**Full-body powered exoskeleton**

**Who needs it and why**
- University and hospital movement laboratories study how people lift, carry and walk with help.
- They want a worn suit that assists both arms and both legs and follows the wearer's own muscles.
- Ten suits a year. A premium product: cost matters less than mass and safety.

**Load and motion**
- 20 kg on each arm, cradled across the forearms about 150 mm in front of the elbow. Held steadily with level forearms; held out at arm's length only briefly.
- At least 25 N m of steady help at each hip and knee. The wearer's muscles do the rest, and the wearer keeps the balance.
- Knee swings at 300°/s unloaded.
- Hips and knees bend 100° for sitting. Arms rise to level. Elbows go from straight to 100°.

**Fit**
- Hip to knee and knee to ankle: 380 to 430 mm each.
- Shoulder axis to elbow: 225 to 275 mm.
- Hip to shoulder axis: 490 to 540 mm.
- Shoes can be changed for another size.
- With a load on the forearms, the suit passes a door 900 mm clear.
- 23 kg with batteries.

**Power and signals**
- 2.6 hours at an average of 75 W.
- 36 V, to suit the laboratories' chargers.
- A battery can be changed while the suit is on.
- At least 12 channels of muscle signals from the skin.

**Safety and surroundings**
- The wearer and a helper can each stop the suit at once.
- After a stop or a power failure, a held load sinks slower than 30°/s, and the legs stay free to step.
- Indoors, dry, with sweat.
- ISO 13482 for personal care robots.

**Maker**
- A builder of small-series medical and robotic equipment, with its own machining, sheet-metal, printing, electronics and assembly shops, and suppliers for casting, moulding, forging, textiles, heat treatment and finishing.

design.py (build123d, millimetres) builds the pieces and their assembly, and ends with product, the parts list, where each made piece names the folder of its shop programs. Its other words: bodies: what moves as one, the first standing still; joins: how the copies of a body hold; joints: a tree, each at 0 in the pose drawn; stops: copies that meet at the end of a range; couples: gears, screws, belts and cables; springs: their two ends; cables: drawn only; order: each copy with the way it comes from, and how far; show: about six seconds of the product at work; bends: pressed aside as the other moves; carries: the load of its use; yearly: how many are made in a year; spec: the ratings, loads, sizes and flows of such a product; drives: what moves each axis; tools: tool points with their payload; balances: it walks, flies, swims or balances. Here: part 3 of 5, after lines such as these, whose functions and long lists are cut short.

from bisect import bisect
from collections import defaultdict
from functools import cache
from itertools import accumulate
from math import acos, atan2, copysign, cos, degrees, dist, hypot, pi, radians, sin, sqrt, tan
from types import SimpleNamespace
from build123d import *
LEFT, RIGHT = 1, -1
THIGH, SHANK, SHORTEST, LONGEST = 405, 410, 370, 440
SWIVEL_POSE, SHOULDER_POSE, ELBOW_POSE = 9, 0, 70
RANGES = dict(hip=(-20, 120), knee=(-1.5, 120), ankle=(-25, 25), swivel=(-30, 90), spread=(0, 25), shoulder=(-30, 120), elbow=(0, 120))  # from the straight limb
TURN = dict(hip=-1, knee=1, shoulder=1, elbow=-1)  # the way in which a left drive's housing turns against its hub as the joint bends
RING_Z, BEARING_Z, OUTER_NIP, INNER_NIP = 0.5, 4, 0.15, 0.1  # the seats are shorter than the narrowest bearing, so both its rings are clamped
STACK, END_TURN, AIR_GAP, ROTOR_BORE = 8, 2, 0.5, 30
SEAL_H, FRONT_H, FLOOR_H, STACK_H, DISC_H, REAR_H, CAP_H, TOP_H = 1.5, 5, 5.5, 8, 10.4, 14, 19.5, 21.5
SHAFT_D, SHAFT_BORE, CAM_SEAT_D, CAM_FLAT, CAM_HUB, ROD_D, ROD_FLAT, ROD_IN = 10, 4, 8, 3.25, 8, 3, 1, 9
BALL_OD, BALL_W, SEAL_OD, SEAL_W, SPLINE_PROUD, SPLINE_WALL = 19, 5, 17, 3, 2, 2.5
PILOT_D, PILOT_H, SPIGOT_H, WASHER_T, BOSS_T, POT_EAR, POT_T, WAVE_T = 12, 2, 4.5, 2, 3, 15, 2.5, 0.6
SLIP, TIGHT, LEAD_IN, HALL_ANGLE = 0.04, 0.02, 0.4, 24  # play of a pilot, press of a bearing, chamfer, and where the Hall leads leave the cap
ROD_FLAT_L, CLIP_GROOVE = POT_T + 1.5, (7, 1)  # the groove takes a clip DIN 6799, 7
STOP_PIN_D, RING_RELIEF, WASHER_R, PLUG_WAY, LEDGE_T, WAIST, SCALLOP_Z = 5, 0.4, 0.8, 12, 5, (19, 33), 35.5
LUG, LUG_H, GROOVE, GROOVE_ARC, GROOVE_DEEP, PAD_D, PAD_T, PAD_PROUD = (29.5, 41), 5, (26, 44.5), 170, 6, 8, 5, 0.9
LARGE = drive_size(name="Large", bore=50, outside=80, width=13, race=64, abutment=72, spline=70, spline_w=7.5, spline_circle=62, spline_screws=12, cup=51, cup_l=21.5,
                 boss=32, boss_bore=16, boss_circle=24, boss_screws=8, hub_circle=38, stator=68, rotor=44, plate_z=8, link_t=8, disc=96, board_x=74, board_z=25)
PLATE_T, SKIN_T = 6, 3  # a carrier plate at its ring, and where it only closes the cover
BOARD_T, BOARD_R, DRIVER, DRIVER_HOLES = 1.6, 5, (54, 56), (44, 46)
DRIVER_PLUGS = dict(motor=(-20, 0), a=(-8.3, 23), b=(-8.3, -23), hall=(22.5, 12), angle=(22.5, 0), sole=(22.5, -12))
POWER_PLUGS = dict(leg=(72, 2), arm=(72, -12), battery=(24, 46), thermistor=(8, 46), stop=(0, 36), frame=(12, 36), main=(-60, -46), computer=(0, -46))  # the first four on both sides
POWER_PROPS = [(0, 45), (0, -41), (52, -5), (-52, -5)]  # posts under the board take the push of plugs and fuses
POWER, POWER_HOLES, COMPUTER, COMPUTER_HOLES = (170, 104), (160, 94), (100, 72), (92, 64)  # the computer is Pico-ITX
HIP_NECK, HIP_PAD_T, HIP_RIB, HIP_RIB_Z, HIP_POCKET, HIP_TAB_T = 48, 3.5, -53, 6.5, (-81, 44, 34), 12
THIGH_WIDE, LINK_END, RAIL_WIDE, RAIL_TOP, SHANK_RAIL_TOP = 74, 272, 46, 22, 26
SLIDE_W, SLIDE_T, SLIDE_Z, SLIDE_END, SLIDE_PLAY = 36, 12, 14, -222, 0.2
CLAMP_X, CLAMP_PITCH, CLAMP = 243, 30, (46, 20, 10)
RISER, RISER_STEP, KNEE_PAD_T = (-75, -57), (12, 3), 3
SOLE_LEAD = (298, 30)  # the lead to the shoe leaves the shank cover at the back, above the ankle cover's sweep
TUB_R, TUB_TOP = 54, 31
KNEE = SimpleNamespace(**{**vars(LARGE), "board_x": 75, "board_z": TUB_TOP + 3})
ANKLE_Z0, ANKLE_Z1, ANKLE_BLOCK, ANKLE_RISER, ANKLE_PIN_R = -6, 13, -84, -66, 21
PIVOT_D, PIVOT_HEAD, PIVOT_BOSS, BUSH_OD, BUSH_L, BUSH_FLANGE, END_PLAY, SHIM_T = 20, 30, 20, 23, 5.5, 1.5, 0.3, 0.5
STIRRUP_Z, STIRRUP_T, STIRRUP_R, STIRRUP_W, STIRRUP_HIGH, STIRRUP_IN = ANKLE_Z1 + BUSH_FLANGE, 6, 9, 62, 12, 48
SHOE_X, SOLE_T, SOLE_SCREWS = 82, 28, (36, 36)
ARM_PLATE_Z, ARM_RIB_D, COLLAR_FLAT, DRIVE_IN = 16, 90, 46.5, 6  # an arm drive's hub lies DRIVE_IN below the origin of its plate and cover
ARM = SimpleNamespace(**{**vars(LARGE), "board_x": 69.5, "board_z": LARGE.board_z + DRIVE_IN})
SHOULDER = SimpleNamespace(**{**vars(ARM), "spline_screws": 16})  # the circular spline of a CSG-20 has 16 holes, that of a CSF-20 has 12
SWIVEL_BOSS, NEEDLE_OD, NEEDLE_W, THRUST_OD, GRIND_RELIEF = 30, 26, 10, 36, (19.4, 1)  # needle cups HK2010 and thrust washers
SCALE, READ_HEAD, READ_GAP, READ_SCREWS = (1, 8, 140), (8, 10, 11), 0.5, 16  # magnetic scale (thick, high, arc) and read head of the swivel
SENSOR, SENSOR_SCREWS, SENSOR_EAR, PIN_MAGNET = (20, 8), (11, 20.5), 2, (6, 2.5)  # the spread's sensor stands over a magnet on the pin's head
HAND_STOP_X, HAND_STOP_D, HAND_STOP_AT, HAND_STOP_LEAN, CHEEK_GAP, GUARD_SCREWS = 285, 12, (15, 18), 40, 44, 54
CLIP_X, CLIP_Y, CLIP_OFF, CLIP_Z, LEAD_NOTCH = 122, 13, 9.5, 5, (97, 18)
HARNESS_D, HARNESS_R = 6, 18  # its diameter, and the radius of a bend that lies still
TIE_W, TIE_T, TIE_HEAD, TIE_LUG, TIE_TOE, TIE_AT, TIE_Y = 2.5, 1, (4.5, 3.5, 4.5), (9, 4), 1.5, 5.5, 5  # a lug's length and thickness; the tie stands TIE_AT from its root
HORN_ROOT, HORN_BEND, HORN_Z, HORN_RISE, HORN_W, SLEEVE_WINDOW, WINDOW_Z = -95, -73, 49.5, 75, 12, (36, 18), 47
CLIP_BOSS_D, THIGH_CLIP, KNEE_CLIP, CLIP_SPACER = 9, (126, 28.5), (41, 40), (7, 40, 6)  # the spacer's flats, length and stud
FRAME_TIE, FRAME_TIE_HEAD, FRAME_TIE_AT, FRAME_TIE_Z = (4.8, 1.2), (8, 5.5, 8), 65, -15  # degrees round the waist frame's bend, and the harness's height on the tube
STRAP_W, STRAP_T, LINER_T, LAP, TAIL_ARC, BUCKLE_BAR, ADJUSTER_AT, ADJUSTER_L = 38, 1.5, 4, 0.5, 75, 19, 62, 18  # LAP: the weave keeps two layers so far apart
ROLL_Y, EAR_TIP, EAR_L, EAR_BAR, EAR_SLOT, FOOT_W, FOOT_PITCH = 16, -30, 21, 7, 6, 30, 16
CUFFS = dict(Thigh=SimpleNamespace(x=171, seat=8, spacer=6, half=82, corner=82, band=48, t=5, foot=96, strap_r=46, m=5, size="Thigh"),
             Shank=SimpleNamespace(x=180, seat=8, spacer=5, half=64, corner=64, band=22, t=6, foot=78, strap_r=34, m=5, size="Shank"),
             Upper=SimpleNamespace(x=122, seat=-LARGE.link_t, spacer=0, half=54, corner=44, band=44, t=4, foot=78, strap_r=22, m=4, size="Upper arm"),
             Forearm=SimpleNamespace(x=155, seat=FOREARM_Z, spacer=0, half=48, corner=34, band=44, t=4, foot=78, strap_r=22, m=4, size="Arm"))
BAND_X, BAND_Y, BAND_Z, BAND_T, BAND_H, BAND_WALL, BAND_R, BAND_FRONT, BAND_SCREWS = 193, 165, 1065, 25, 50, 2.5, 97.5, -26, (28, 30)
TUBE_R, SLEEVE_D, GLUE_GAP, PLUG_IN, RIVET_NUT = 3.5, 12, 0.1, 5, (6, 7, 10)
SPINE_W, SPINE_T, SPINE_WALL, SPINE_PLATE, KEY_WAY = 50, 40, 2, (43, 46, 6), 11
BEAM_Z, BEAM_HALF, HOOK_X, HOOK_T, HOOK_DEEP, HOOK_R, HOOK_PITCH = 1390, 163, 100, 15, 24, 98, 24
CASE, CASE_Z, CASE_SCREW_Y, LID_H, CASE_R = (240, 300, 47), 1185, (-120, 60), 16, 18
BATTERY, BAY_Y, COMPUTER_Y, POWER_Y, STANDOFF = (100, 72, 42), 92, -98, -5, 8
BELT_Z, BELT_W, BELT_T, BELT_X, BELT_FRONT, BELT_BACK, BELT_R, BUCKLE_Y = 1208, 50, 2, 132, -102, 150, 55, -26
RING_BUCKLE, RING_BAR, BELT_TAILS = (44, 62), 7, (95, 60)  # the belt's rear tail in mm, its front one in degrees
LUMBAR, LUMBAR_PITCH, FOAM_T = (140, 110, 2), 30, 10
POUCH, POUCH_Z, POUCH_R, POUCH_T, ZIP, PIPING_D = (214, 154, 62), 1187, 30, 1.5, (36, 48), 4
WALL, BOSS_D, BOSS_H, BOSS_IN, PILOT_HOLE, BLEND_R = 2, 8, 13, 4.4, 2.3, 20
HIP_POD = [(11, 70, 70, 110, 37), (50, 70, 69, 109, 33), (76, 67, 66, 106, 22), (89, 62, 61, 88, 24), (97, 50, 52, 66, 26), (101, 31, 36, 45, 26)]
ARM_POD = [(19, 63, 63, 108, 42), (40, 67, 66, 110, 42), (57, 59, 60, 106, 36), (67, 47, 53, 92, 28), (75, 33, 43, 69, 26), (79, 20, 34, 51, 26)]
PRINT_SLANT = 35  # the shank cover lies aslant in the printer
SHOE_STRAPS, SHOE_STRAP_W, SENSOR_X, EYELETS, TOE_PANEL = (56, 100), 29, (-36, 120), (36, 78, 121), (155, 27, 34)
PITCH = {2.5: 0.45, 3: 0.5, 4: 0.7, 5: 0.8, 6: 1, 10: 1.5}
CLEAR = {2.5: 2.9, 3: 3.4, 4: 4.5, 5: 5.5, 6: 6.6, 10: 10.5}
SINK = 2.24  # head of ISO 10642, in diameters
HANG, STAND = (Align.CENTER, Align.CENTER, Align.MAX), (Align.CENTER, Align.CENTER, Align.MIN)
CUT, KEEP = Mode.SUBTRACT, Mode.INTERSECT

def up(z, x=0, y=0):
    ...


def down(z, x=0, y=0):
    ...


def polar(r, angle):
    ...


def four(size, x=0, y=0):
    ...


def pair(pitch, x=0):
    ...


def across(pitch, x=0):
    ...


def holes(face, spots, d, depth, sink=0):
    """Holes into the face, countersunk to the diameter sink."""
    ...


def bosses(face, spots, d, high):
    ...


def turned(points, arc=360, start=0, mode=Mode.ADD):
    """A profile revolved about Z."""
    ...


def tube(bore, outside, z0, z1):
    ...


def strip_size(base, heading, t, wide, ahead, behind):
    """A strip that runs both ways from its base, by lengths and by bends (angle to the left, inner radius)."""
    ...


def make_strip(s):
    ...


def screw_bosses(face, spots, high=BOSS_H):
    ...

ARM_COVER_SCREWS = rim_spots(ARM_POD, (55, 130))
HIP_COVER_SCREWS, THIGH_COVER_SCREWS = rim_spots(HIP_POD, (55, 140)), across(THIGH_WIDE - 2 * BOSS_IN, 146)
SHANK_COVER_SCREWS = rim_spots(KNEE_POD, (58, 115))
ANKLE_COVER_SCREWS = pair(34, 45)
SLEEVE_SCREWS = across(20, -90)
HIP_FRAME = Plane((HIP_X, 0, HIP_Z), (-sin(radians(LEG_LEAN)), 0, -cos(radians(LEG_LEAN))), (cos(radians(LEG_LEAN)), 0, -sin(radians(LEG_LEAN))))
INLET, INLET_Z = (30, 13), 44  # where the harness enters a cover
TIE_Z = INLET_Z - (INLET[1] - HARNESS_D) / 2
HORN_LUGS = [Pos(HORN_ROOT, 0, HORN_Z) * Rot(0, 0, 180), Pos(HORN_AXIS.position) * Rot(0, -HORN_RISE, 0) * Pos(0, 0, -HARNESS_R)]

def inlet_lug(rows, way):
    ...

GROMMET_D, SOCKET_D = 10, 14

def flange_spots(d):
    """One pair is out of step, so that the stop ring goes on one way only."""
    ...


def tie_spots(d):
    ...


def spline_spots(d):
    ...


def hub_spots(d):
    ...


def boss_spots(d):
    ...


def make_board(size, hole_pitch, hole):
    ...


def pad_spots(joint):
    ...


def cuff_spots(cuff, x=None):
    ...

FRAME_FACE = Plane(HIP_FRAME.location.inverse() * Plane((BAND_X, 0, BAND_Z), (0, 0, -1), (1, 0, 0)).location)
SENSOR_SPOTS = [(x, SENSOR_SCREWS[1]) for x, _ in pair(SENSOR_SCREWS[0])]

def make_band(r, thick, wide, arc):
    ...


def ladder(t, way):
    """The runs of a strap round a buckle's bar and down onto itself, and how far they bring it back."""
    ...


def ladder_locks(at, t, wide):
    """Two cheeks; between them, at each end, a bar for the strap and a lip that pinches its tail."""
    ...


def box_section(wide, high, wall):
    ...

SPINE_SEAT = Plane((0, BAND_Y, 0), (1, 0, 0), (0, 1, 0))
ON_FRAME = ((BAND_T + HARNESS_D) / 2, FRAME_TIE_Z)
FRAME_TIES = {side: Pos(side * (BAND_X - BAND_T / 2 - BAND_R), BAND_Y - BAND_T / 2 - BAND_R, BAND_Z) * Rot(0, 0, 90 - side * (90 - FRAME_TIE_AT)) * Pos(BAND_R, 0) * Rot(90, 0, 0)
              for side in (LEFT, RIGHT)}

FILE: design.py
def make_lumbar_block():
    """Sets belt and lumbar plate off from the spine."""
    with BuildPart() as block:
        with BuildSketch():
            RectangleRounded(SPINE_W - 2 * TUBE_R, BELT_W, 5)
            RectangleRounded(LUMBAR_PITCH - 12, BELT_W - 10, 4, mode=CUT)
        extrude(amount=BAND_Y - BELT_BACK)
        holes(down(0), pair(LUMBAR_PITCH), CLEAR[4], BAND_Y - BELT_BACK)
    return block.part


def make_lumbar_plate():
    with BuildPart() as plate:
        with BuildSketch():
            RectangleRounded(*LUMBAR[:2], 25)
        extrude(amount=LUMBAR[2])
        holes(down(0), pair(LUMBAR_PITCH), CLEAR[4], LUMBAR[2])
    return plate.part


def make_pad(wide, high, reliefs=()):
    with BuildPart() as pad:
        with BuildSketch():
            RectangleRounded(wide, high, min(25, high / 3))
        extrude(amount=FOAM_T)
        if reliefs:
            holes(down(0), reliefs, 11, FOAM_T)
    return pad.part


def make_lumbar_pad():
    return make_pad(*LUMBAR[:2], pair(LUMBAR_PITCH))


def make_back_pad():
    return make_pad(2 * HOOK_X - HOOK_T - 10, BAND_H - 8)


SHOULDER_PAD = (HOOK_R - HOOK_DEEP - FOAM_T, FOAM_T, 44, 84)


def make_shoulder_pad():
    return make_band(*SHOULDER_PAD)


def belt_size():
    """It runs both ways from the spine to the buckle on the wearer's right; its tails lie inside."""
    across_back, corner = 2 * (BELT_X - BELT_T - BELT_R), (-90, BELT_R)
    rear, front = BELT_BACK - BELT_T - BELT_R - BUCKLE_Y - RING_BAR, BUCKLE_Y - RING_BAR - BELT_FRONT - BELT_R
    (left_turn, back), (right_turn, _) = ladder(BELT_T, 1), ladder(BELT_T, -1)
    return strip_size((0, BELT_BACK - BELT_T / 2), 0, BELT_T, BELT_W,
                      [across_back / 2, corner, rear + 2 * RING_BAR + front, corner, across_back, corner, front, *right_turn, front - back, (BELT_TAILS[1], BELT_R - BELT_T - LAP)],
                      [across_back / 2, (90, BELT_R), rear, *left_turn, BELT_TAILS[0]])


def make_belt():
    with BuildPart() as belt:
        add(make_strip(belt_size()))
        holes(Plane((0, BELT_BACK, 0), (1, 0, 0), (0, 1, 0)), pair(LUMBAR_PITCH), CLEAR[4], BELT_T)
    return belt.part


# Cable ways through the back unit: place on the wall, way out, diameter of the cable. A lead with its plugs is laid into a split grommet, and that into a notch of the rim
NOTCH = 14
WAY_Z = CASE[2] - NOTCH / 2
CASE_WAYS = {**{(limb, side): ((side * x, y, WAY_Z), (side * way[0], way[1], 0), d) for side in (LEFT, RIGHT) for limb, x, y, way, d in (
                 ("leg", CASE[0] / 2, 36, (1, 0), 6), ("arm", 78, -CASE[1] / 2, (0, -1), 6), ("keypad", CASE[0] / 2, 12, (1, 0), 3))},
             ("pouch", LEFT): ((CASE[0] / 2, CASE_Z - BELT_Z, WAY_Z), (1, 0, 0), 4), ("camera", LEFT): ((54, -CASE[1] / 2, WAY_Z), (0, -1, 0), 3)}
LID_SCREWS = [(way * (CASE[0] / 2 - BOSS_IN), y) for way in (-1, 1) for y in (-125, -8)] + [(x, CASE[1] / 2 - BOSS_IN) for x in (-95, 95)]
BAY_X, BAY_PLAY, SOCKET, STOP_AT, MAIN_AT = CASE[0] / 2 - BATTERY[0] + 8, 0.6, (12, 34, 16), (0, 112), (-80, -70)
LATCH_X, TONGUE, TONGUE_ROOT, BARB, KEY, KEY_Z, CASE_SEAT = CASE[0] / 2 - 12, (58, 26, 3), 32, (7, 14, 3), (3, 4), 8, 5
FENDER, FENDER_PITCH, SWITCH_WELL = (5, 44, 22), 110, (30, 24, 9)


def make_back_case():
    """Holds computer, power board and two battery bays; Y points down."""
    wide, high, deep = CASE
    bay = BATTERY[1] + BAY_PLAY
    with BuildPart() as case:
        with BuildSketch():
            RectangleRounded(wide, high, CASE_R)
        extrude(amount=deep)
        with BuildSketch(up(WALL)):
            RectangleRounded(wide - 2 * WALL, high - 2 * WALL, CASE_R - WALL)
            with Locations(*((way * wide / 2, BAY_Y) for way in (-1, 1))):
                Rectangle(wide - 2 * BAY_X + 2 * WALL, bay + 2 * WALL, mode=CUT)
        extrude(amount=deep, mode=CUT)
        for way in (-1, 1):
            with Locations(up(WALL, way * wide / 2, BAY_Y)):
                Box(wide - 2 * BAY_X, bay, BATTERY[2] + BAY_PLAY, align=STAND, mode=CUT)
            with Locations((way * BAY_X, BAY_Y, WALL + BATTERY[2] / 2)):
                Box(8, SOCKET[1] + 0.4, SOCKET[2] + 0.4, mode=CUT)
            root = Plane((way * (LATCH_X - TONGUE_ROOT), BAY_Y, WALL), (way, 0, 0), (0, 0, 1))
            with BuildSketch(root):  # a tongue in the floor latches the battery; a thumb on its end frees it
                Rectangle(TONGUE[0], TONGUE[1] + 3, align=(Align.MIN, Align.CENTER))
            extrude(amount=-WALL, mode=CUT)
            with BuildSketch(root):
                with Locations((-12, 0)):
                    RectangleRounded(TONGUE[0] + 12, TONGUE[1], 4, align=(Align.MIN, Align.CENTER))
                Rectangle(12, bay + 2 * WALL, align=(Align.MAX, Align.CENTER))
            extrude(amount=-TONGUE[2])
            with BuildSketch(Plane((way * LATCH_X, BAY_Y, WALL), (way, 0, 0), (0, -way, 0))):
                Polygon((0, 0), (BARB[0], 0), (1.5, BARB[2]), (0, BARB[2]), align=None)
            extrude(amount=BARB[1] / 2, both=True)
            with Locations((way * (BAY_X + wide / 2) / 2, BAY_Y + way * (bay - KEY[0]) / 2, WALL + BATTERY[2] / 2 + KEY_Z)):  # a rib lets the pack in one way round only
                Box(wide / 2 - BAY_X, *KEY)
        screw_bosses(down(deep), [(x, -y) for x, y in LID_SCREWS])
        posts = four(POWER_HOLES, 0, POWER_Y) + four(COMPUTER_HOLES, 0, COMPUTER_Y)
        bosses(up(WALL), posts, 7, STANDOFF)
        bosses(up(WALL, 0, POWER_Y), POWER_PROPS, 5, STANDOFF)
        holes(up(WALL + STANDOFF), posts, PILOT_HOLE, STANDOFF + 0.5)
        with BuildSketch(up(0, 0, sum(CASE_SCREW_Y) / 2)):  # the floor is thicker along the spine
            RectangleRounded(SPINE_W - 10, CASE_SCREW_Y[1] - CASE_SCREW_Y[0] + 24, 6)
        extrude(amount=CASE_SEAT)
        holes(down(0), [(x, -y) for x, _ in pair(LUMBAR_PITCH) for y in CASE_SCREW_Y], CLEAR[4], CASE_SEAT)
        with Locations(*(Plane(at, (0, 0, 1), way) for at, way, _ in CASE_WAYS.values())):
            Box(NOTCH, NOTCH, WALL, align=HANG, mode=CUT)
    return case.part


def make_back_lid():
    wide, high, _ = CASE
    with BuildPart() as lid:
        for inset, mode in ((0, Mode.ADD), (WALL, CUT)):
            with BuildPart(mode=mode) as dome:
                with BuildSketch():
                    RectangleRounded(wide - 2 * inset, high - 2 * inset, CASE_R - inset)
                extrude(amount=LID_H - inset)
                fillet(dome.edges().group_by(Axis.Z)[-1], 12 - inset)
        bosses(up(0), LID_SCREWS, 9, 5)
        holes(up(LID_H), LID_SCREWS, CLEAR[3], LID_H)
        holes(up(LID_H), LID_SCREWS, 6.4, LID_H - SKIN_T)
        with BuildSketch(up(LID_H, *STOP_AT)):  # two fenders keep a chair's back off the stop button; a palm passes between them
            with Locations(*pair(FENDER_PITCH)):
                SlotOverall(FENDER[1], FENDER[0], rotation=90)
        extrude(amount=FENDER[2])
        with BuildSketch(up(LID_H, *MAIN_AT)):  # the main switch lies in a well that only a fingertip enters
            RectangleRounded(*(size + 2 * SKIN_T for size in SWITCH_WELL[:2]), 4 + SKIN_T)
            RectangleRounded(*SWITCH_WELL[:2], 4, mode=CUT)
        extrude(amount=SWITCH_WELL[2])
        holes(up(LID_H), [STOP_AT], 16.3, WALL)
        with BuildSketch(up(LID_H)):
            with Locations(MAIN_AT):
                Rectangle(19.2, 12.9)
            with Locations((0, COMPUTER_Y), (0, POWER_Y)), GridLocations(9, 0, 11, 1):  # vents
                SlotOverall(44, 3, rotation=90)
        extrude(amount=-WALL, mode=CUT)
    return lid.part


# ---------------------------------------------------------------- bought parts
HEADS = {"ISO4762": {2.5: (4.5, 2.5, 2), 3: (5.5, 3, 2.5), 5: (8.5, 5, 4), 6: (10, 6, 5)},  # across, high, key
         "ISO7380": {3: (5.7, 1.65, 2), 4: (7.6, 2.2, 2.5), 5: (9.5, 2.75, 3), 6: (10.5, 3.3, 4), 10: (17.5, 5.5, 6)},
         "ISO10642": {3: (3 * SINK, 0, 2), 4: (4 * SINK, 0, 2.5), 5: (5 * SINK, 0, 3)}, "TAPPING": {2.9: (5.5, 2.4, 2)}, "ISO14586": {2.9: (5.5, 0, 2)}}


def make_screw(norm, m, long):
    d, high, key = HEADS[norm][m]
    r, shank = d / 2, m / 2
    head = {"ISO4762": [(shank, 0), (r, 0), (r, high, m / 10)], "ISO10642": [(shank, shank - r), (r, 0)], "ISO14586": [(shank, shank - r), (r, 0)],
            "ISO7380": [(shank, 0), (r, 0), (r, 0.15 * high), (0.9 * r, 0.4 * high), (0.45 * r, high)],
            "TAPPING": [(shank, 0), (r, 0), (r, 1.4), (1.8, high)]}[norm]
    tip = [(0.3, -long), (shank, 2.3 - long)] if m not in PITCH else [(shank, -long, min(0.12 * m, 0.6))]
    with BuildPart() as screw:
        turned([(0, -long), *tip, *head, (0, high)])
        with BuildSketch(up(high)):
            RegularPolygon(key / 2, 6, major_radius=False)
        extrude(amount=-0.45 * m, mode=CUT)
    return screw.part


def make_round(profile):
    with BuildPart() as piece:
        turned(profile)
    return piece.part


def make_dowel(long):
    return make_round([(0, 0), (STOP_PIN_D / 2, 0, 0.5), (STOP_PIN_D / 2, long, 0.5), (0, long)])


def make_o_ring(d):
    with BuildPart() as ring:
        Torus(d.spline / 2 + 0.5, 0.5)
    return ring.part


def make_roller_ring(d, outer):
    return make_round(tube(d.race + 0.06, d.outside, 0, d.width) if outer else tube(d.bore, d.race, 0, d.width))


def make_flexspline(d):
    r, end = d.cup / 2, d.cup_l + d.spline_w
    with BuildPart() as cup:
        turned([(d.boss_bore / 2, 0), (d.boss / 2, 0), (d.boss / 2, BOSS_T - 0.6), (r, BOSS_T - 0.6), (r, d.cup_l), (r + 0.4, d.cup_l), (r + 0.4, end),
                (r - 0.6, end), (r - 0.6, BOSS_T), (d.boss_bore / 2, BOSS_T)])
        holes(up(BOSS_T), boss_spots(d), CLEAR[5], BOSS_T)
    return cup.part


def make_circular_spline(d):
    with BuildPart() as ring:
        turned([(d.cup / 2 + 0.5, 0), (d.spline / 2 - 0.01, 0, 0.3), (d.spline / 2 - 0.01, d.spline_w, 0.3), (d.cup / 2 + 0.5, d.spline_w)])
        holes(up(d.spline_w), spline_spots(d), CLEAR[3], d.spline_w)
    return ring.part


def flatted_hole(z0, z1, d, flat):
    with BuildSketch(up(z0)) as hole:
        Circle(d / 2)
        with Locations((flat + d / 2, 0)):
            Rectangle(d, d, mode=CUT)
    extrude(hole.sketch, z1 - z0, mode=CUT)


def make_wave_generator(d):  # an elliptical cam in a thin ball bearing
    """Ordered in one piece, without the Oldham coupling, and bored to the rotor shaft by the gear's maker."""
    with BuildPart() as cam:
        bosses(down(0), [(0, 0)], d.cup - 1.4, d.spline_w)
        bosses(down(0), [(0, 0)], 15, CAM_HUB)
        flatted_hole(-CAM_HUB, 0, CAM_SEAT_D, CAM_FLAT + 0.02)
        holes(up(0), [(0, 0)], CAM_SEAT_D, 1.5)
    return cam.part


def make_stator(d):
    bore, r = d.rotor / 2 + AIR_GAP, (d.stator - 0.06) / 2
    return make_round([(bore, 0), (bore + 1, 0), (bore + 1, -END_TURN, 0.8), (r - 2, -END_TURN, 0.8), (r - 2, 0), (r, 0), (r, STACK), (r - 2, STACK),
                       (r - 2, STACK + END_TURN, 0.8), (bore + 1, STACK + END_TURN, 0.8), (bore + 1, STACK), (bore, STACK)])


def make_rotor(d):
    r, lip = ROTOR_BORE / 2, REAR_H + FRONT_H + BALL_W - DISC_H - STACK_H
    return make_round([(r, 0), (d.rotor / 2, 0), (d.rotor / 2, STACK), (r - 1.5, STACK), (r - 1.5, lip), (r, lip)])


def make_potentiometer():
    with BuildPart() as case:
        with BuildSketch():
            Circle(9)
            SlotCenterToCenter(2 * POT_EAR, 6.5, rotation=90)
        extrude(amount=POT_T)
        holes(up(POT_T), [(0, 0)], 7, POT_T)
        holes(up(POT_T), across(2 * POT_EAR), CLEAR[2.5], POT_T)
    return case.part


def make_wiper():
    with BuildPart() as wiper:
        bosses(up(0.3), [(0, 0)], 6.8, POT_T - 0.3)
        flatted_hole(0, POT_T, ROD_D + 0.05, ROD_FLAT + 0.02)
    return wiper.part


def make_e_clip():
    with BuildPart() as clip:
        turned(tube(CLIP_GROOVE[0], 14, 0, 0.9))
        Box(8, 6, 2, align=(Align.MIN, Align.CENTER, Align.CENTER), mode=CUT)
    return clip.part


def make_bush(bore, outside, long, flange, flange_t):
    r = outside / 2 + TIGHT
    return make_round([(bore / 2, flange_t), (bore / 2, -long), (r, -long, 0.5), (r, 0), (flange / 2, 0), (flange / 2, flange_t)])

def make_needle_cup():
    bore, r = (PIVOT_D + SLIP) / 2, (NEEDLE_OD + TIGHT) / 2  # a drawn cup is oversize until it is pressed in
    return make_round([(bore, 0), (bore, -NEEDLE_W), (r, -NEEDLE_W, 0.6), (r, 0, 0.6)])


def make_grommet():
    r = GROMMET_D / 2
    return make_round([(2.1, 2), (2.1, -POUCH_T - 1.5), (r + 0.5, -POUCH_T - 1.5, 0.5), (r + 0.5, -POUCH_T), (r, -POUCH_T), (r, 0), (r + 1.5, 0), (r + 1.5, 2, 0.8)])


def make_split_grommet(d):
    """X points to the lid, which presses it shut on its cable."""
    with BuildPart() as grommet:
        Box(NOTCH, NOTCH, WALL, align=HANG)
        with Locations((-1, 0, 0), (-1, 0, -WALL - 3)):
            Box(NOTCH + 2, NOTCH + 4, 3, align=STAND)
        holes(up(3), [(0, 0)], d, WALL + 6)
        Box(NOTCH, 0.2, 20, align=(Align.MIN, Align.CENTER, Align.CENTER), mode=CUT)
    return grommet.part


def make_nut(m, flats, high):
    with BuildPart() as nut:
        with BuildSketch():
            RegularPolygon(flats / 2, 6, major_radius=False)
            Circle(m / 2, mode=CUT)
        extrude(amount=high)
    return nut.part


def make_cable_clip():
    with BuildPart() as clip:
        with BuildSketch(Plane.YZ):
            with Locations((2, 1)):
                Rectangle(15, 2)
            with Locations((CLIP_OFF, CLIP_Z)):
                Circle(CLIP_Z - 0.2)
                Circle(3.1, mode=CUT)
        extrude(amount=5, both=True)
        holes(up(2), [(0, 0)], CLEAR[4], 2)
    return clip.part


def make_cable_tie():
    """Drawn tight round harness and lug, and cut off at its head; X runs along the harness."""
    r, low = HARNESS_D / 2, HARNESS_D / 2 + TIE_LUG[1]
    with BuildPart() as cable_tie:
        with BuildSketch(Plane.YZ):
            for grow, mode in ((TIE_T, Mode.ADD), (0, CUT)):
                Circle(r + grow, mode=mode)
                Rectangle(2 * (r + grow), low + grow, align=(Align.CENTER, Align.MAX), mode=mode)
        extrude(amount=TIE_W / 2, both=True)
        with Locations((0, r + TIE_HEAD[1] / 2, -low - TIE_T)):
            Box(*TIE_HEAD, align=STAND)
    return cable_tie.part


def make_frame_tie():
    """Drawn tight round the waist frame and the harness on its outer face; X points outward, Y up."""
    with BuildPart() as frame_tie:
        with BuildSketch() as band:
            RectangleRounded(BAND_T, BAND_H, TUBE_R)
            with Locations(ON_FRAME):
                Circle(HARNESS_D / 2)
            inside = make_hull()
            offset(amount=FRAME_TIE[1])
            add(inside, mode=CUT)
        extrude(band.sketch, FRAME_TIE[0] / 2, both=True)
        with Locations((0, -(BAND_H + FRAME_TIE_HEAD[1]) / 2)):
            Box(*FRAME_TIE_HEAD)
    return frame_tie.part


def make_clip_spacer():
    flats, long, stud = CLIP_SPACER
    with BuildPart() as spacer:
        with BuildSketch():
            RegularPolygon(flats / 2, 6, major_radius=False)
        extrude(amount=long)
        bosses(down(0), [(0, 0)], 4, stud)
        holes(up(long), [(0, 0)], 4, stud + 2)
    return spacer.part


def make_tube_plug(wide, high, wall):  # its ribs are drawn as one
    with BuildPart() as plug_cap:
        with BuildSketch():
            RectangleRounded(wide, high, TUBE_R)
        extrude(amount=SKIN_T)
        chamfer(plug_cap.edges().group_by(Axis.Z)[-1], 1.5)
        extrude(box_section(wide - 2 * wall + SLIP, high - 2 * wall + SLIP, 1.5), -PLUG_IN)
    return plug_cap.part


def make_rivet_nut():  # its shank bulges behind the wall as it is set
    shank, head, long = RIVET_NUT[0] / 2 + TIGHT, RIVET_NUT[1] / 2, RIVET_NUT[2]
    return make_round([(2, 0), (2, -long), (shank, -long, LEAD_IN), (shank, shank - head), (head, 0)])


def make_set_screw():
    with BuildPart() as screw:
        turned([(0, 0), (1.5, 0, 0.5), (1.5, 4), (0, 4)])
        with BuildSketch(up(4)):
            RegularPolygon(0.75, 6, major_radius=False)
        extrude(amount=-2, mode=CUT)
    return screw.part


def make_read_head():
    with BuildPart() as head:
        Box(*READ_HEAD, align=STAND)
        with BuildSketch():
            SlotCenterToCenter(READ_SCREWS, READ_HEAD[0] - 1, rotation=90)
        extrude(amount=SENSOR_EAR)
        holes(up(SENSOR_EAR), across(READ_SCREWS), CLEAR[2.5], SENSOR_EAR)
    return head.part


def make_spread_sensor():
    with BuildPart() as sensor:
        bosses(up(0), [(0, 0)], *SENSOR)
        with BuildSketch():
            RectangleRounded(SENSOR[0] - 2, SENSOR_SCREWS[1] + 4, 3, align=(Align.CENTER, Align.MIN))
        extrude(amount=SENSOR_EAR)
        holes(down(0), [(0, 0)], SENSOR[0] - 4, SENSOR[1] - 2.5)
        holes(up(SENSOR_EAR), SENSOR_SPOTS, CLEAR[2.5], SENSOR_EAR)
    return sensor.part


def make_module(size, hole_pitch, high):
    """A bought board with a heat sink or shield on it."""
    with BuildPart() as module:
        add(make_board(size[:2], hole_pitch, 3.2))
        with Locations(up(BOARD_T)):
            Box(size[0] - 24, size[1] - 20, high - BOARD_T, align=STAND)
        with Locations(up(high)), GridLocations(6, 0, 9, 1):
            Box(3, size[1], high / 2, align=HANG, mode=CUT)
    return module.part


def make_battery():
    """X points out of its bay."""
    with BuildPart() as pack:
        with BuildSketch(Plane.YZ):
            RectangleRounded(*BATTERY[1:], 6)
        extrude(amount=BATTERY[0])
        fillet(pack.edges().group_by(Axis.X)[-1], 3)
        with Locations((LATCH_X - BAY_X + BARB[0] / 2, 0, -BATTERY[2] / 2)):
            Box(BARB[0] + 0.6, BARB[1] + 2, 2 * BARB[2] + 0.8, mode=CUT)
        with Locations((0, BATTERY[1] / 2, KEY_Z)):
            Box(CASE[0] - 2 * BAY_X + 2, 2 * KEY[0] + 0.4, KEY[1] + 1.4, mode=CUT)
    return pack.part


def make_battery_socket():
    with BuildPart() as socket:
        Box(*SOCKET, align=(Align.MAX, Align.CENTER, Align.CENTER))
        with Locations((-WALL, 0, 0)):
            Box(2, SOCKET[1] + 10, SOCKET[2] + 10, align=(Align.MAX, Align.CENTER, Align.CENTER))
    return socket.part


def make_stop_button():
    return make_round([(0, -26), (7, -26), (7, -12), (8, -12), (8, 0), (11, 0), (11, 3), (7, 3), (7, 10), (15, 10), (15, 19, 3), (0, 19)])


def make_hand_stop():
    r = HAND_STOP_D / 2
    return make_round([(0, -20), (r - 1, -20), (r - 1, -11), (r, -11), (r, 0), (8, 0), (8, 2), (5, 2), (5, 7), (9, 7), (9, 12, 2), (0, 12)])


def make_rocker():  # sprung wings at its ends snap behind the lid
    with BuildPart() as switch:
        Box(19, 12.7, 11, align=HANG)
        Box(7.8, 4.8, 17.1, align=HANG)
        Box(21, 15, 2, align=STAND)
        with BuildSketch(Plane.XZ):
            Polygon((-8.3, 2), (8.3, 2), (8.3, 5.1), (-8.3, 3), align=None)
        extrude(amount=5, both=True)
    return switch.part


def make_keypad():
    with BuildPart() as keypad:
        with BuildSketch():
            RectangleRounded(26, 44, 4)
        extrude(amount=7)
        bosses(up(7), four((12, 20)), 8, 1.5)
    return keypad.part


def make_insert_unit(d, head, high, long):
    """A round unit that is set into a wall up to its head."""
    return make_round([(0, -long), (d / 2, -long), (d / 2, 0), (head / 2, 0), (head / 2, high, 0.6 * min(high, head / 2)), (0, high)])


def make_belt_buckle():  # its two halves, which unhook, are drawn as one
    """Z points to the wearer."""
    with BuildPart() as buckle:
        with BuildSketch():
            RectangleRounded(*RING_BUCKLE, 18)
            RectangleRounded(*(size - 9 for size in RING_BUCKLE), 14, mode=CUT)
        extrude(amount=-BELT_T)
        ladder_locks(RING_BAR, BELT_T, BELT_W)
    return buckle.part


# ---------------------------------------------------------------- where each copy stands, and the order in which it goes in
PLACES, BODIES = defaultdict(list), defaultdict(list, trunk=[])
JOINS, JOINTS, STOPS, COUPLES, DRIVES, SPRINGS, BENDS, CABLES, TOOLS, ORDER, MAIN = ([] for _ in range(11))
HAND = {LEFT: "Left", RIGHT: "Right"}
OVER = Rot(180, 0, 0)
OUT, IN = (0, 0, 1), (0, 0, -1)
# All metric screws are bought with a locking patch on the thread
SCREWS = {"Cap screw M2.5x6": ("ISO4762", 2.5, 6), "Cap screw M3x12": ("ISO4762", 3, 12), "Cap screw M5x16": ("ISO4762", 5, 16),
          "Cap screw M6x25": ("ISO4762", 6, 25), "Cap screw M6x35": ("ISO4762", 6, 35), "Button screw M3x6": ("ISO7380", 3, 6), "Button screw M3x30": ("ISO7380", 3, 30),
          "Button screw M4x8": ("ISO7380", 4, 8), "Button screw M4x16": ("ISO7380", 4, 16), "Button screw M4x30": ("ISO7380", 4, 30), "Button screw M5x12": ("ISO7380", 5, 12),
          "Button screw M5x16": ("ISO7380", 5, 16), "Button screw M6x12": ("ISO7380", 6, 12), "Button screw M6x16": ("ISO7380", 6, 16), "Button screw M6x30": ("ISO7380", 6, 30),
          "Button screw M10x25, thread lock": ("ISO7380", 10, 25), "Sunk screw M3x12": ("ISO10642", 3, 12), "Sunk screw M4x10": ("ISO10642", 4, 10),
          "Sunk screw M5x12": ("ISO10642", 5, 12), "Sunk screw M5x16": ("ISO10642", 5, 16), "Sunk screw M5x20": ("ISO10642", 5, 20),
          "Tapping screw 2.9x9.5": ("TAPPING", 2.9, 9.5), "Tapping screw 2.9x13": ("TAPPING", 2.9, 13), "Tapping screw 2.9x19": ("TAPPING", 2.9, 19),
          "Sunk tapping screw 2.9x13": ("ISO14586", 2.9, 13)}
# Size, name of the gear set, ratio, rated and peak N m, degrees a second without load. The motor gives 1 N m at the driver's 15 A, and a gear passes 70 to 75 in 100 of that.
# A level forearm holds its 20 kg within the rated torque; an outstretched arm holds it above, so only briefly
RATINGS = dict(hip=(LARGE, "Large", 100, 40, 60, 180), knee=(KNEE, "Knee", 80, 32, 60, 350), shoulder=(SHOULDER, "Shoulder", 160, 52, 110, 120), elbow=(ARM, "Large", 100, 40, 70, 150))
POSE = dict(swivel=SWIVEL_POSE, shoulder=SHOULDER_POSE, elbow=ELBOW_POSE)


def point(frame, *at):
    return [round(v, 3) for v in (frame * Pos(*at)).position]


def heading(frame, way):
    return [round(v, 6) for v in (frame * Pos(*way)).position - frame.position]


def put(piece, place, body="trunk"):
    PLACES[piece].append(place)
    BODIES[body].append(copy := f"{piece}-{len(PLACES[piece])}")
    return copy


def step(steps, copies, frame, way, travel=60):
    steps.append({"put": list(copies), "from": heading(frame, way), "travel": travel} if steps else {"put": list(copies)})


def fit(steps, piece, place, body="trunk", way=OUT, travel=60, **joined):
    """Places one copy, brings it in along its own axis, and joins it (glue=, press=, ...)."""
    copy = put(piece, place, body)
    step(steps, [copy], place, way, travel)
    JOINS.extend([copy, other, how] for how, other in joined.items())
    return copy


def thread_on(steps, piece, place, body, other, along=False):
    """Places a strap that is looped round the other piece; with along, a buckle that is threaded onto it."""
    copy = put(piece, place, body)
    steps.append({"put": [copy], **({"along": other} if along else {"in_place": "threaded"})})
    JOINS.append([other, copy, "tie"] if along else [copy, other, "tie"])
    return copy


def screw_in(steps, piece, frame, face, spots, body="trunk"):
    place = frame * face.location
    copies = [put(piece, place * Pos(x, y), body) for x, y in spots]
    step(steps, copies, place, OUT, SCREWS[piece][2] + 25)
    return copies


def group(name, steps):
    ORDER.append({"group": name, "steps": steps})
    return ["@" + name]


def clear_pose(name, kind):
    """Where the other joints stand while this one runs through its range."""
    hand, other = ("left", "right")[::1 if name.startswith("left") else -1]
    return dict(hip={f"{hand} swivel": -35, f"{hand} spread": 10}, ankle={f"{hand} hip": 60, f"{hand} knee": 60},
                shoulder={f"{hand} swivel": -35, f"{hand} spread": 15}, elbow={f"{hand} swivel": -SWIVEL_POSE, f"{hand} spread": 12},
                arm={f"{hand} swivel": -39, f"{hand} shoulder": 90},
                swivel={f"{other} swivel": -39, f"{other} shoulder": 90, f"{hand} spread": 10, f"{hand} shoulder": 64, f"{hand} elbow": -40}).get(kind, {})


def hinge(name, kind, on, moves, frame, turn, **more):
    span = [end - POSE.get(kind, 0) for end in RANGES[kind]]
    JOINTS.append({"name": name, "type": "hinge", "on": on, "moves": moves, "at": point(frame, 0, 0, 0), "axis": heading(frame, (0, 0, turn)), "range": span,
                   "after": clear_pose(name, kind), **more})
    return span


def cable(d, *runs, finish="black rubber"):
    """A cable along runs of (body, frame, corners); each corner is rounded as widely as its neighbours allow."""
    corners_at = [(body, (frame * Pos(*at)).position) for body, frame, ats in runs for at in ats]
    legs = [b[1] - a[1] for a, b in zip(corners_at, corners_at[1:])]
    bends = [0, *(tan(radians(a.get_angle(b)) / 2) for a, b in zip(legs, legs[1:])), 0]
    radii = [0.98 * leg.length / max(a + b, 1e-6) for leg, a, b in zip(legs, bends, bends[1:])]
    way = [(*corners_at[0], legs[0])]
    for k, (body, at) in enumerate(corners_at[1:-1], 1):
        cut = min(radii[k - 1], radii[k], 12 * d) * bends[k]
        way += [(body, at - legs[k - 1].normalized() * cut, legs[k - 1]), (body, at + legs[k].normalized() * cut, legs[k])]
    way.append((*corners_at[-1], legs[-1]))
    way = [a for k, a in enumerate(way) if k in (0, len(way) - 1) or (a[1] - way[k + 1][1]).length > 2.5 and (a[1] - way[0][1]).length > 2.5]
    CABLES.append({"d": d, "finish": finish, "through": [[body, [round(v, 2) for v in at], [round(v, 4) for v in leg.normalized()]] for body, at, leg in way]})


def tie(steps, lug, body, cover, way=LEFT):
    """Ties the harness to a lug; the tie's head lies on the side way."""
    thread_on(steps, "Cable tie", lug * Pos(TIE_AT, 0) * sided(way), body, cover)


def on_lug(lug, *lengths):
    """Points of the harness's line over a lug, so far from the tie."""
    return [point(lug, TIE_AT + x, 0, 0) for x in lengths]


def harness_clip(steps, frame, body, x, y, z, way):
    fit(steps, "Cable clip", frame * Pos(x, y, z) * sided(way), body)
    screw_in(steps, "Button screw M4x8", frame, up(z + 2), [(x, y)], body)


def plug(d, name, high):
    """A point above one of a driver's sockets."""
    return d.board_x + DRIVER_PLUGS[name][0], DRIVER_PLUGS[name][1], d.board_z + BOARD_T + high


def drive(joint, side, plate_frame, plate, housed, output, deeper=0, housing_moves=True):
    """One drive on its carrier plate: housed is the body of its housing."""
    (d, gear, ratio, rated, peak, speed), turn = RATINGS[joint], side * TURN[joint]
    name, frame = f"{HAND[side].lower()} {joint}", plate_frame * Pos(0, 0, -deeper)
    rotor_body, at, motor = name + " rotor", lambda z: frame * Pos(0, 0, z), lambda h: frame * Pos(0, 0, d.face_z + h)
    link = frame * Rot(0, 0, -turn * POSE.get(joint, 0))
    on_hub = lambda z: link * Pos(0, 0, z)

    hub_steps = []
    hub = fit(hub_steps, f"{d.name} output hub", link, output)
    step(hub_steps, [put(f"{d.name} roller bearing inner ring", at(BEARING_Z), output), put(f"{d.name} roller bearing outer ring", at(BEARING_Z), housed)], frame, OUT)
    fit(hub_steps, f"{d.name} hub clamp", on_hub(d.cup_z), output)
    cup = fit(hub_steps, f"{gear} flexspline", on_hub(d.cup_z), output)
    fit(hub_steps, f"{d.name} cup washer", on_hub(d.cup_z + BOSS_T), output)
    screw_in(hub_steps, "Cap screw M5x16", link, up(d.cup_z + BOSS_T + WASHER_T), boss_spots(d), output)
    fit(hub_steps, f"{d.name} sensor rod", on_hub(d.face_z + TOP_H + POT_T), output, glue=hub)

    rotor_steps = []
    shaft = fit(rotor_steps, "Rotor shaft", motor(0), rotor_body)
    rotor = fit(rotor_steps, f"{d.name} motor rotor", motor(STACK_H), rotor_body, glue=shaft)
    for h, way in ((FRONT_H, IN), (REAR_H, OUT)):  # tight on the shaft; the outer rings slide in their seats, under the wave washer
        rings = [put("Rotor bearing inner ring", motor(h), rotor_body), put("Rotor bearing outer ring", motor(h), housed)]
        step(rotor_steps, rings, frame, way)
        JOINS.append([rings[0], shaft, "press"])

    motor_steps = []
    motor_housing = fit(motor_steps, f"{d.name} motor housing", motor(0), housed)
    fit(motor_steps, "Lip seal", motor(SEAL_H), housed, press=motor_housing)
    stator = fit(motor_steps, f"{d.name} motor stator", motor(STACK_H), housed, glue=motor_housing)
    step(motor_steps, group(rotor_body, rotor_steps), frame, OUT)
    cam = fit(motor_steps, f"{gear} wave generator", motor(0), rotor_body, IN)
    fit(motor_steps, "Shaft clip", motor(-CAM_HUB - 0.95), rotor_body, (-1, 0, 0))

    steps = []
    fit(steps, "Shoulder gear housing" if d is SHOULDER else f"{d.name} gear housing", frame, housed)
    fit(steps, f"{gear} circular spline", at(d.spline_z), housed)
    screw_in(steps, "Cap screw M3x12", frame, up(d.face_z), spline_spots(d), housed)
    step(steps, group(name + " hub", hub_steps), frame, IN, 90)
    carrier = fit(steps, plate, plate_frame, housed, travel=90)
    ring = fit(steps, f"{name.capitalize()} stop ring", frame, housed, IN)
    screw_in(steps, "Sunk screw M3x12", frame, down(RING_Z), flange_spots(d), housed)
    fit(steps, f"{d.name} O ring", motor(-SPLINE_PROUD - 0.4), housed)
    step(steps, group(name + " motor", motor_steps), frame, OUT)
    fit(steps, "Wave washer", motor(REAR_H + BALL_W), housed)
    fit(steps, f"{d.name} motor cap", motor(0), housed)
    screw_in(steps, "Button screw M3x30", frame, up(d.face_z + TOP_H), tie_spots(d), housed)
    step(steps, [put("Potentiometer", motor(TOP_H), housed), put("Potentiometer wiper", on_hub(d.face_z + TOP_H), output)], frame, OUT)
    screw_in(steps, "Cap screw M2.5x6", frame, up(d.face_z + TOP_H + POT_T), across(2 * POT_EAR), housed)
    fit(steps, "Arm driver board" if joint in ("shoulder", "elbow") else "Driver board", frame * Pos(d.board_x, 0, d.board_z), housed)
    screw_in(steps, "Cap screw M2.5x6", frame, up(d.board_z + BOARD_T), four(DRIVER_HOLES, d.board_x), housed)

    if housing_moves:
        span = hinge(name, joint, output, housed, frame, turn)
    else:
        span = hinge(name, joint, housed, output, frame, -turn)
    JOINTS.append({"name": rotor_body, "type": "hinge", "on": housed, "moves": rotor_body, "at": point(motor(STACK_H), 0, 0, STACK / 2), "axis": heading(frame, (0, 0, turn))})
    COUPLES.append({"follows": rotor_body, "drive": name, "ratio": ratio, "between": [cam, cup], "unit": True})
    DRIVES.append({"joint": name, "by": [stator, rotor], "rated": rated, "peak": peak, "speed": speed, "brake": False})

    winding, top = d.face_z + STACK_H + STACK + END_TURN, d.face_z + TOP_H
    for socket, start, thick, arch_z, high in (("motor", (d.lead_r, 0), 3.5, top + 10, 10), ("hall", polar(d.lead_r, HALL_ANGLE), 2, top + 6, 4)):
        end = plug(d, socket, high)
        cable(thick, (housed, frame, [(*start, winding), (*start, arch_z), (*end[:2], arch_z - 10 * (socket == "hall")), end]))
    end = plug(d, "angle", 4)
    cable(1.5, (housed, frame, [(8, -4, top + 1.3), (d.lead_r, -10, top + 1.3), (d.board_x - 10, -10, top + 1.3), (*end[:2], top - 12), end]))
    return SimpleNamespace(steps=steps, carrier=carrier, name=name, joint=joint, span=span, ring=ring, link=link, output=output)


def end_stops(steps, unit, link):
    for x, y in pad_spots(unit.joint):
        BENDS.append([fit(steps, "Stop pad", unit.link * Pos(x, y, -GROOVE_DEEP), unit.output, glue=link), unit.ring])
    STOPS.extend({"joint": unit.name, "at": end, "between": [link, unit.ring]} for end in unit.span)


def straps(steps, strap, buckle, place, front, body, ears, slides=()):
    """Two straps, each looped round its ear; the slides on the first, and their buckle at y = front."""
    first = thread_on(steps, strap, place, body, ears[0])
    *_, lock = (thread_on(steps, piece, place * at, body, first, along=True) for piece, at in (*slides, (buckle, Plane.XZ.offset(-front).location)))
    JOINS.append([thread_on(steps, strap, place * Rot(0, 180, 0), body, ears[1]), lock, "tie"])


def cuff(steps, limb, side, frame, body):
    c = CUFFS[limb]
    inner_face = c.seat - c.spacer - c.t
    place = frame * Plane((c.x, 0, inner_face - c.half), (0, 0, 1), (-side, 0, 0)).location
    if c.spacer:
        fit(steps, f"{limb} cuff block", frame * Pos(c.x, 0, c.seat), body, IN)
    shell = fit(steps, f"{limb} cuff", place, body, (-1, 0, 0))
    screw_in(steps, "Sunk screw M5x16" if c.spacer else "Sunk screw M4x10", frame, down(inner_face), cuff_spots(c), body)
    fit(steps, f"{c.size} liner", place, body, (0, -1, 0), 2 * c.half + 20, glue=shell)
    adjuster = f"{c.size} adjuster" if c.spacer else "Arm adjuster", Pos(c.half + c.t - c.strap_r, EAR_TIP) * Rot(0, 0, -ADJUSTER_AT)
    straps(steps, f"{c.size} strap", "Cuff buckle", place, EAR_TIP - c.strap_r, body, (shell, shell), [adjuster])
    return shell


def setting(name, on, moves, at, axis, span, clamped, stops, after=None):
    """A length that is set to the wearer."""
    JOINTS.append({"name": name, "type": "slide", "on": on, "moves": moves, "at": at, "axis": axis, "range": span, "holds_by": clamped,
                   "after": after or {}})  # it slides only while its screws are slackened
    STOPS.extend({"joint": name, "at": end, "between": between} for end, between in zip(span, stops))


def telescope(steps, name, frame, on, moves, link, slide, length):
    """Clamps a slide at the length of the wearer, who sits for it."""
    fit(steps, "Clamp plate", frame * Pos(CLAMP_X, 0, SLIDE_Z + SLIDE_T), on)
    upper, lower = screw_in(steps, "Button screw M6x30", frame, down(LARGE.plate_z), pair(CLAMP_PITCH, CLAMP_X), on)
    setting(name, on, moves, point(frame, CLAMP_X, 0, SLIDE_Z + SLIDE_T / 2), heading(frame, (1, 0, 0)), [SHORTEST - length, LONGEST - length], [link, slide],
            [[slide, lower], [slide, upper]], clear_pose(name, "ankle"))


def sided(side):
    return Rot(0, 0, 0 if side == LEFT else 180)


WORLD = Location()
BACK = Plane((0, BAND_Y + SPINE_T, CASE_Z), (1, 0, 0), (0, 1, 0)).location
BEAM = Pos(0, 0, BEAM_Z) * SPINE_SEAT.location
POWER_TOP, LID_TOP, BAY_Z = WALL + STANDOFF + BOARD_T, CASE[2] + LID_H, WALL + BATTERY[2] / 2
BAYS = [BACK * Pos(side * BAY_X, BAY_Y, BAY_Z) * sided(side) for side in HAND]


def power_plug(name, side, high):
    return side * POWER_PLUGS[name][0], POWER_Y + POWER_PLUGS[name][1], POWER_TOP + high


def case_way(limb, side, out):
    at, way, _ = CASE_WAYS[limb, side]
    return tuple(a + out * w for a, w in zip(at, way))


def build_leg(side):
    hand = HAND[side].lower()
    thigh, lower_thigh, shank, lower_shank, foot = (f"{hand} {link}" for link in ("thigh", "thigh slide", "shank", "shank slide", "foot"))
    hip = sided(side) * HIP_FRAME.location
    knee, ankle = hip * Pos(THIGH, 0, 0), hip * Pos(THIGH + SHANK, 0, 0)
    hip_drive = drive("hip", side, hip, "Thigh plate", thigh, "trunk")
    steps = hip_drive.steps
    thigh_slide = fit(steps, "Thigh slide", knee, lower_thigh)
    telescope(steps, f"{hand} thigh length", hip, thigh, lower_thigh, hip_drive.carrier, thigh_slide, THIGH)
    knee_drive = drive("knee", side, knee, "Shank bar", shank, lower_thigh)
    end_stops(steps, knee_drive, thigh_slide)

    lower = knee_drive.steps
    shank_slide = fit(lower, "Shank slide", ankle, lower_shank)
    telescope(lower, f"{hand} shank length", knee, shank, lower_shank, knee_drive.carrier, shank_slide, SHANK)
    ankle_pin = fit(lower, "Ankle stop pin", ankle * Pos(-ANKLE_PIN_R, 0, STIRRUP_Z + STIRRUP_T - 20.5), lower_shank, press=shank_slide)
    inner_face = ankle * down(ANKLE_Z0).location
    _, bush = (fit(lower, "Pivot bush", face, lower_shank, press=shank_slide) for face in (ankle * Pos(0, 0, ANKLE_Z1), inner_face))
    friction = [fit(lower, "Ankle shim", inner_face * Pos(0, 0, BUSH_FLANGE), foot), bush]
    fit(lower, "Ankle wave spring washer", inner_face * Pos(0, 0, BUSH_FLANGE + SHIM_T - TIGHT), foot)
    fit(lower, "Pivot pin", ankle * Pos(0, 0, STIRRUP_Z) * OVER, foot)
    stirrup = fit(lower, "Stirrup", ankle * Pos(0, 0, STIRRUP_Z), foot, travel=130)
    screw_in(lower, "Button screw M10x25, thread lock", ankle, up(STIRRUP_Z + STIRRUP_T), [(0, 0)], foot)
    fit(lower, "Ankle cover", ankle * Pos(0, 0, STIRRUP_Z + STIRRUP_T), foot)
    screw_in(lower, "Tapping screw 2.9x13", ankle, down(STIRRUP_Z), ANKLE_COVER_SCREWS, foot)
    cuff(lower, "Shank", side, knee, shank)
    span = hinge(f"{hand} ankle", "ankle", lower_shank, foot, ankle, -side, holds_by=friction)
    STOPS.extend({"joint": f"{hand} ankle", "at": end, "between": [stirrup, ankle_pin]} for end in span)

    step(steps, group(f"{hand} lower leg", lower), knee, OUT, 200)
    screw_in(steps, "Sunk screw M5x20", knee, down(-LARGE.link_t - KNEE_PAD_T), hub_spots(LARGE), lower_thigh)
    sleeve_steps, cover_steps, spacer_top = [], [], KNEE.board_z + CLIP_SPACER[1]
    sleeve = fit(sleeve_steps, "Thigh sleeve", knee, lower_thigh)
    for lug in HORN_LUGS:
        tie(sleeve_steps, knee * lug, lower_thigh, sleeve)
    step(steps, group(f"{hand} thigh sleeve", sleeve_steps), knee, OUT, 80)
    screw_in(steps, "Tapping screw 2.9x19", knee, down(SLIDE_Z), SLEEVE_SCREWS, lower_thigh)
    fit(steps, "Clip spacer", knee * Pos(KNEE_CLIP[0], -side * KNEE_CLIP[1], KNEE.board_z), shank)
    harness_clip(steps, knee, shank, KNEE_CLIP[0], -side * KNEE_CLIP[1], spacer_top, side)
    harness_clip(steps, hip, thigh, THIGH_CLIP[0], -side * THIGH_CLIP[1], RAIL_TOP, side)
    inlet = inlet_lug(HIP_POD, side)
    tie(cover_steps, hip * inlet, thigh, fit(cover_steps, "Thigh cover", hip, thigh), side)
    step(steps, group(f"{hand} thigh cover", cover_steps), hip, OUT, 110)
    screw_in(steps, "Sunk tapping screw 2.9x13", hip, down(LARGE.plate_z + 0.25), HIP_COVER_SCREWS, thigh)
    screw_in(steps, "Tapping screw 2.9x13", hip, down(LARGE.plate_z), THIGH_COVER_SCREWS, thigh)

    top = []
    end_stops(top, hip_drive, fit(top, "Hip link", hip))
    step(steps, group(f"{hand} hip link", top), hip, IN)
    screw_in(steps, "Sunk screw M5x20", hip, down(-LARGE.link_t - HIP_PAD_T), hub_spots(LARGE))
    cuff(steps, "Thigh", side, hip, thigh)

    sole, shoe_steps = Pos(side * SHOE_X, 0, 0) * Rot(0, 0, -90), []
    shoe = fit(shoe_steps, f"{HAND[side]} shoe", sole, foot)
    for x in SENSOR_X[::-1]:
        sensor = put("Sole force sensor", sole * Pos(x, 0, SOLE_T + 1), foot)
        shoe_steps.append({"put": [sensor], "path": [[0, 0, 3], [0, x + 20, 0], [0, 0, 120]]})
        JOINS.append([sensor, shoe, "glue"])
    step(steps, group(f"{hand} shoe", shoe_steps), WORLD, (-side, 0, 0), 120)
    screw_in(steps, "Button screw M5x12", sole, down(6), four(SOLE_SCREWS), foot)
    fit(steps, f"{HAND[side]} shank cover", knee * Rot(0, 0, -PRINT_SLANT), shank, travel=110)
    screw_in(steps, "Tapping screw 2.9x9.5", knee, down(TUB_TOP - SKIN_T), SHANK_COVER_SCREWS, shank)
    step(MAIN, group(f"{hand} leg", steps), WORLD, (side, 0, 0), 250)
    screw_in(MAIN, "Cap screw M6x25", hip, FRAME_FACE.offset(HIP_TAB_T), four(BAND_SCREWS[::-1]))

    rear, front = ("a", "b")[::side]
    behind = lambda ats: [(x, side * y, z) for x, y, z in ats]
    clipped = lambda spot, z, *lengths: behind([(spot[0] + x, CLIP_OFF - spot[1], z + CLIP_Z) for x in lengths])
    cable(HARNESS_D, ("trunk", BACK, [power_plug("leg", side, 8), power_plug("leg", side, WAY_Z - POWER_TOP), *(case_way("leg", side, out) for out in (-22, 3, 26))]),
          ("trunk", WORLD, [(side * 146, 192, 1138), (side * 72, 190, 1108)]),
          ("trunk", FRAME_TIES[side], [(*ON_FRAME, side * along) for along in (-62, -4, 4, 50)]),
          ("trunk", WORLD, [(side * 246, 84, 1085), (side * 250, 8, 1085)]),  # the hip's loop
          (thigh, hip, on_lug(inlet, -50, 1) + behind([(-43, TIE_Y, TIE_Z), (-43, 34, INLET_Z), (-16, 54, 50), (35, 50, 58)]) + [plug(LARGE, rear, 32), plug(LARGE, rear, 10)]))
    cable(HARNESS_D, (thigh, hip, [plug(LARGE, front, 10), plug(LARGE, front, 30)] + behind([(96, -21, 56)]) + clipped(THIGH_CLIP, RAIL_TOP, -17, -5, 5, 22)),
          (thigh, hip, behind([(170, 44, 66), (218, -42, 52)])),  # an S-bend gives the thigh's travel
          (lower_thigh, knee, behind([(-148, 28, HORN_Z)]) + on_lug(HORN_LUGS[0], 17, 1)),
          (lower_thigh, knee, [(HORN_BEND, 0, HORN_Z), (HORN_BEND + HARNESS_R * tan(radians(HORN_RISE / 2)), 0, HORN_Z)] + on_lug(HORN_LUGS[1], -TIE_AT, 1, 29)),
          (lower_thigh, knee, behind([(-10, -7, 98)])),  # the knee's loop arches over its axis
          (shank, knee, behind([(2, -10, 97)]) + clipped(KNEE_CLIP, spacer_top, -19, -5, 5, 26) + [plug(KNEE, front, 10)]))
    cable(3, (shank, knee, [plug(KNEE, "sole", 4), plug(KNEE, "sole", 24)] + behind([(140, 14, 56), (175, -16, 50), (210, 16, 48), (245, -14, 44)])),
          (shank, knee, behind([(SOLE_LEAD[0], -14, SOLE_LEAD[1] + 1), (SOLE_LEAD[0], 84, SOLE_LEAD[1] - 1)])),
          (foot, ankle, behind([(-32, 140, -6)])),  # the ankle's loop
          (foot, sole, [(-132, 0, SOLE_T + 8), (-58, 0, SOLE_T + 8), (SENSOR_X[0] - 10, 0, SOLE_T + 3.5)]))
    cable(1, (foot, sole, [(SENSOR_X[0] + 12.5, 0, SOLE_T + 1.7), (SENSOR_X[1] - 12.5, 0, SOLE_T + 1.7)]))


def arm_cover(steps, frame, body, ways):
    """The harness is tied to it before it goes on."""
    cover_steps = []
    cover = fit(cover_steps, "Arm cover", frame, body)
    for way in ways:
        tie(cover_steps, frame * inlet_lug(ARM_POD, way), body, cover, way)
    step(steps, group(f"{body} cover", cover_steps), frame, OUT, 70)
    for x, y in ARM_COVER_SCREWS:
        screw = put("Tapping screw 2.9x13", frame * Pos(x, y, ARM_PLATE_Z) * OVER, body)
        steps.append({"put": [screw], "path": [heading(frame, (0, 0, -18)), heading(frame, (0, copysign(200, y), 0))]})
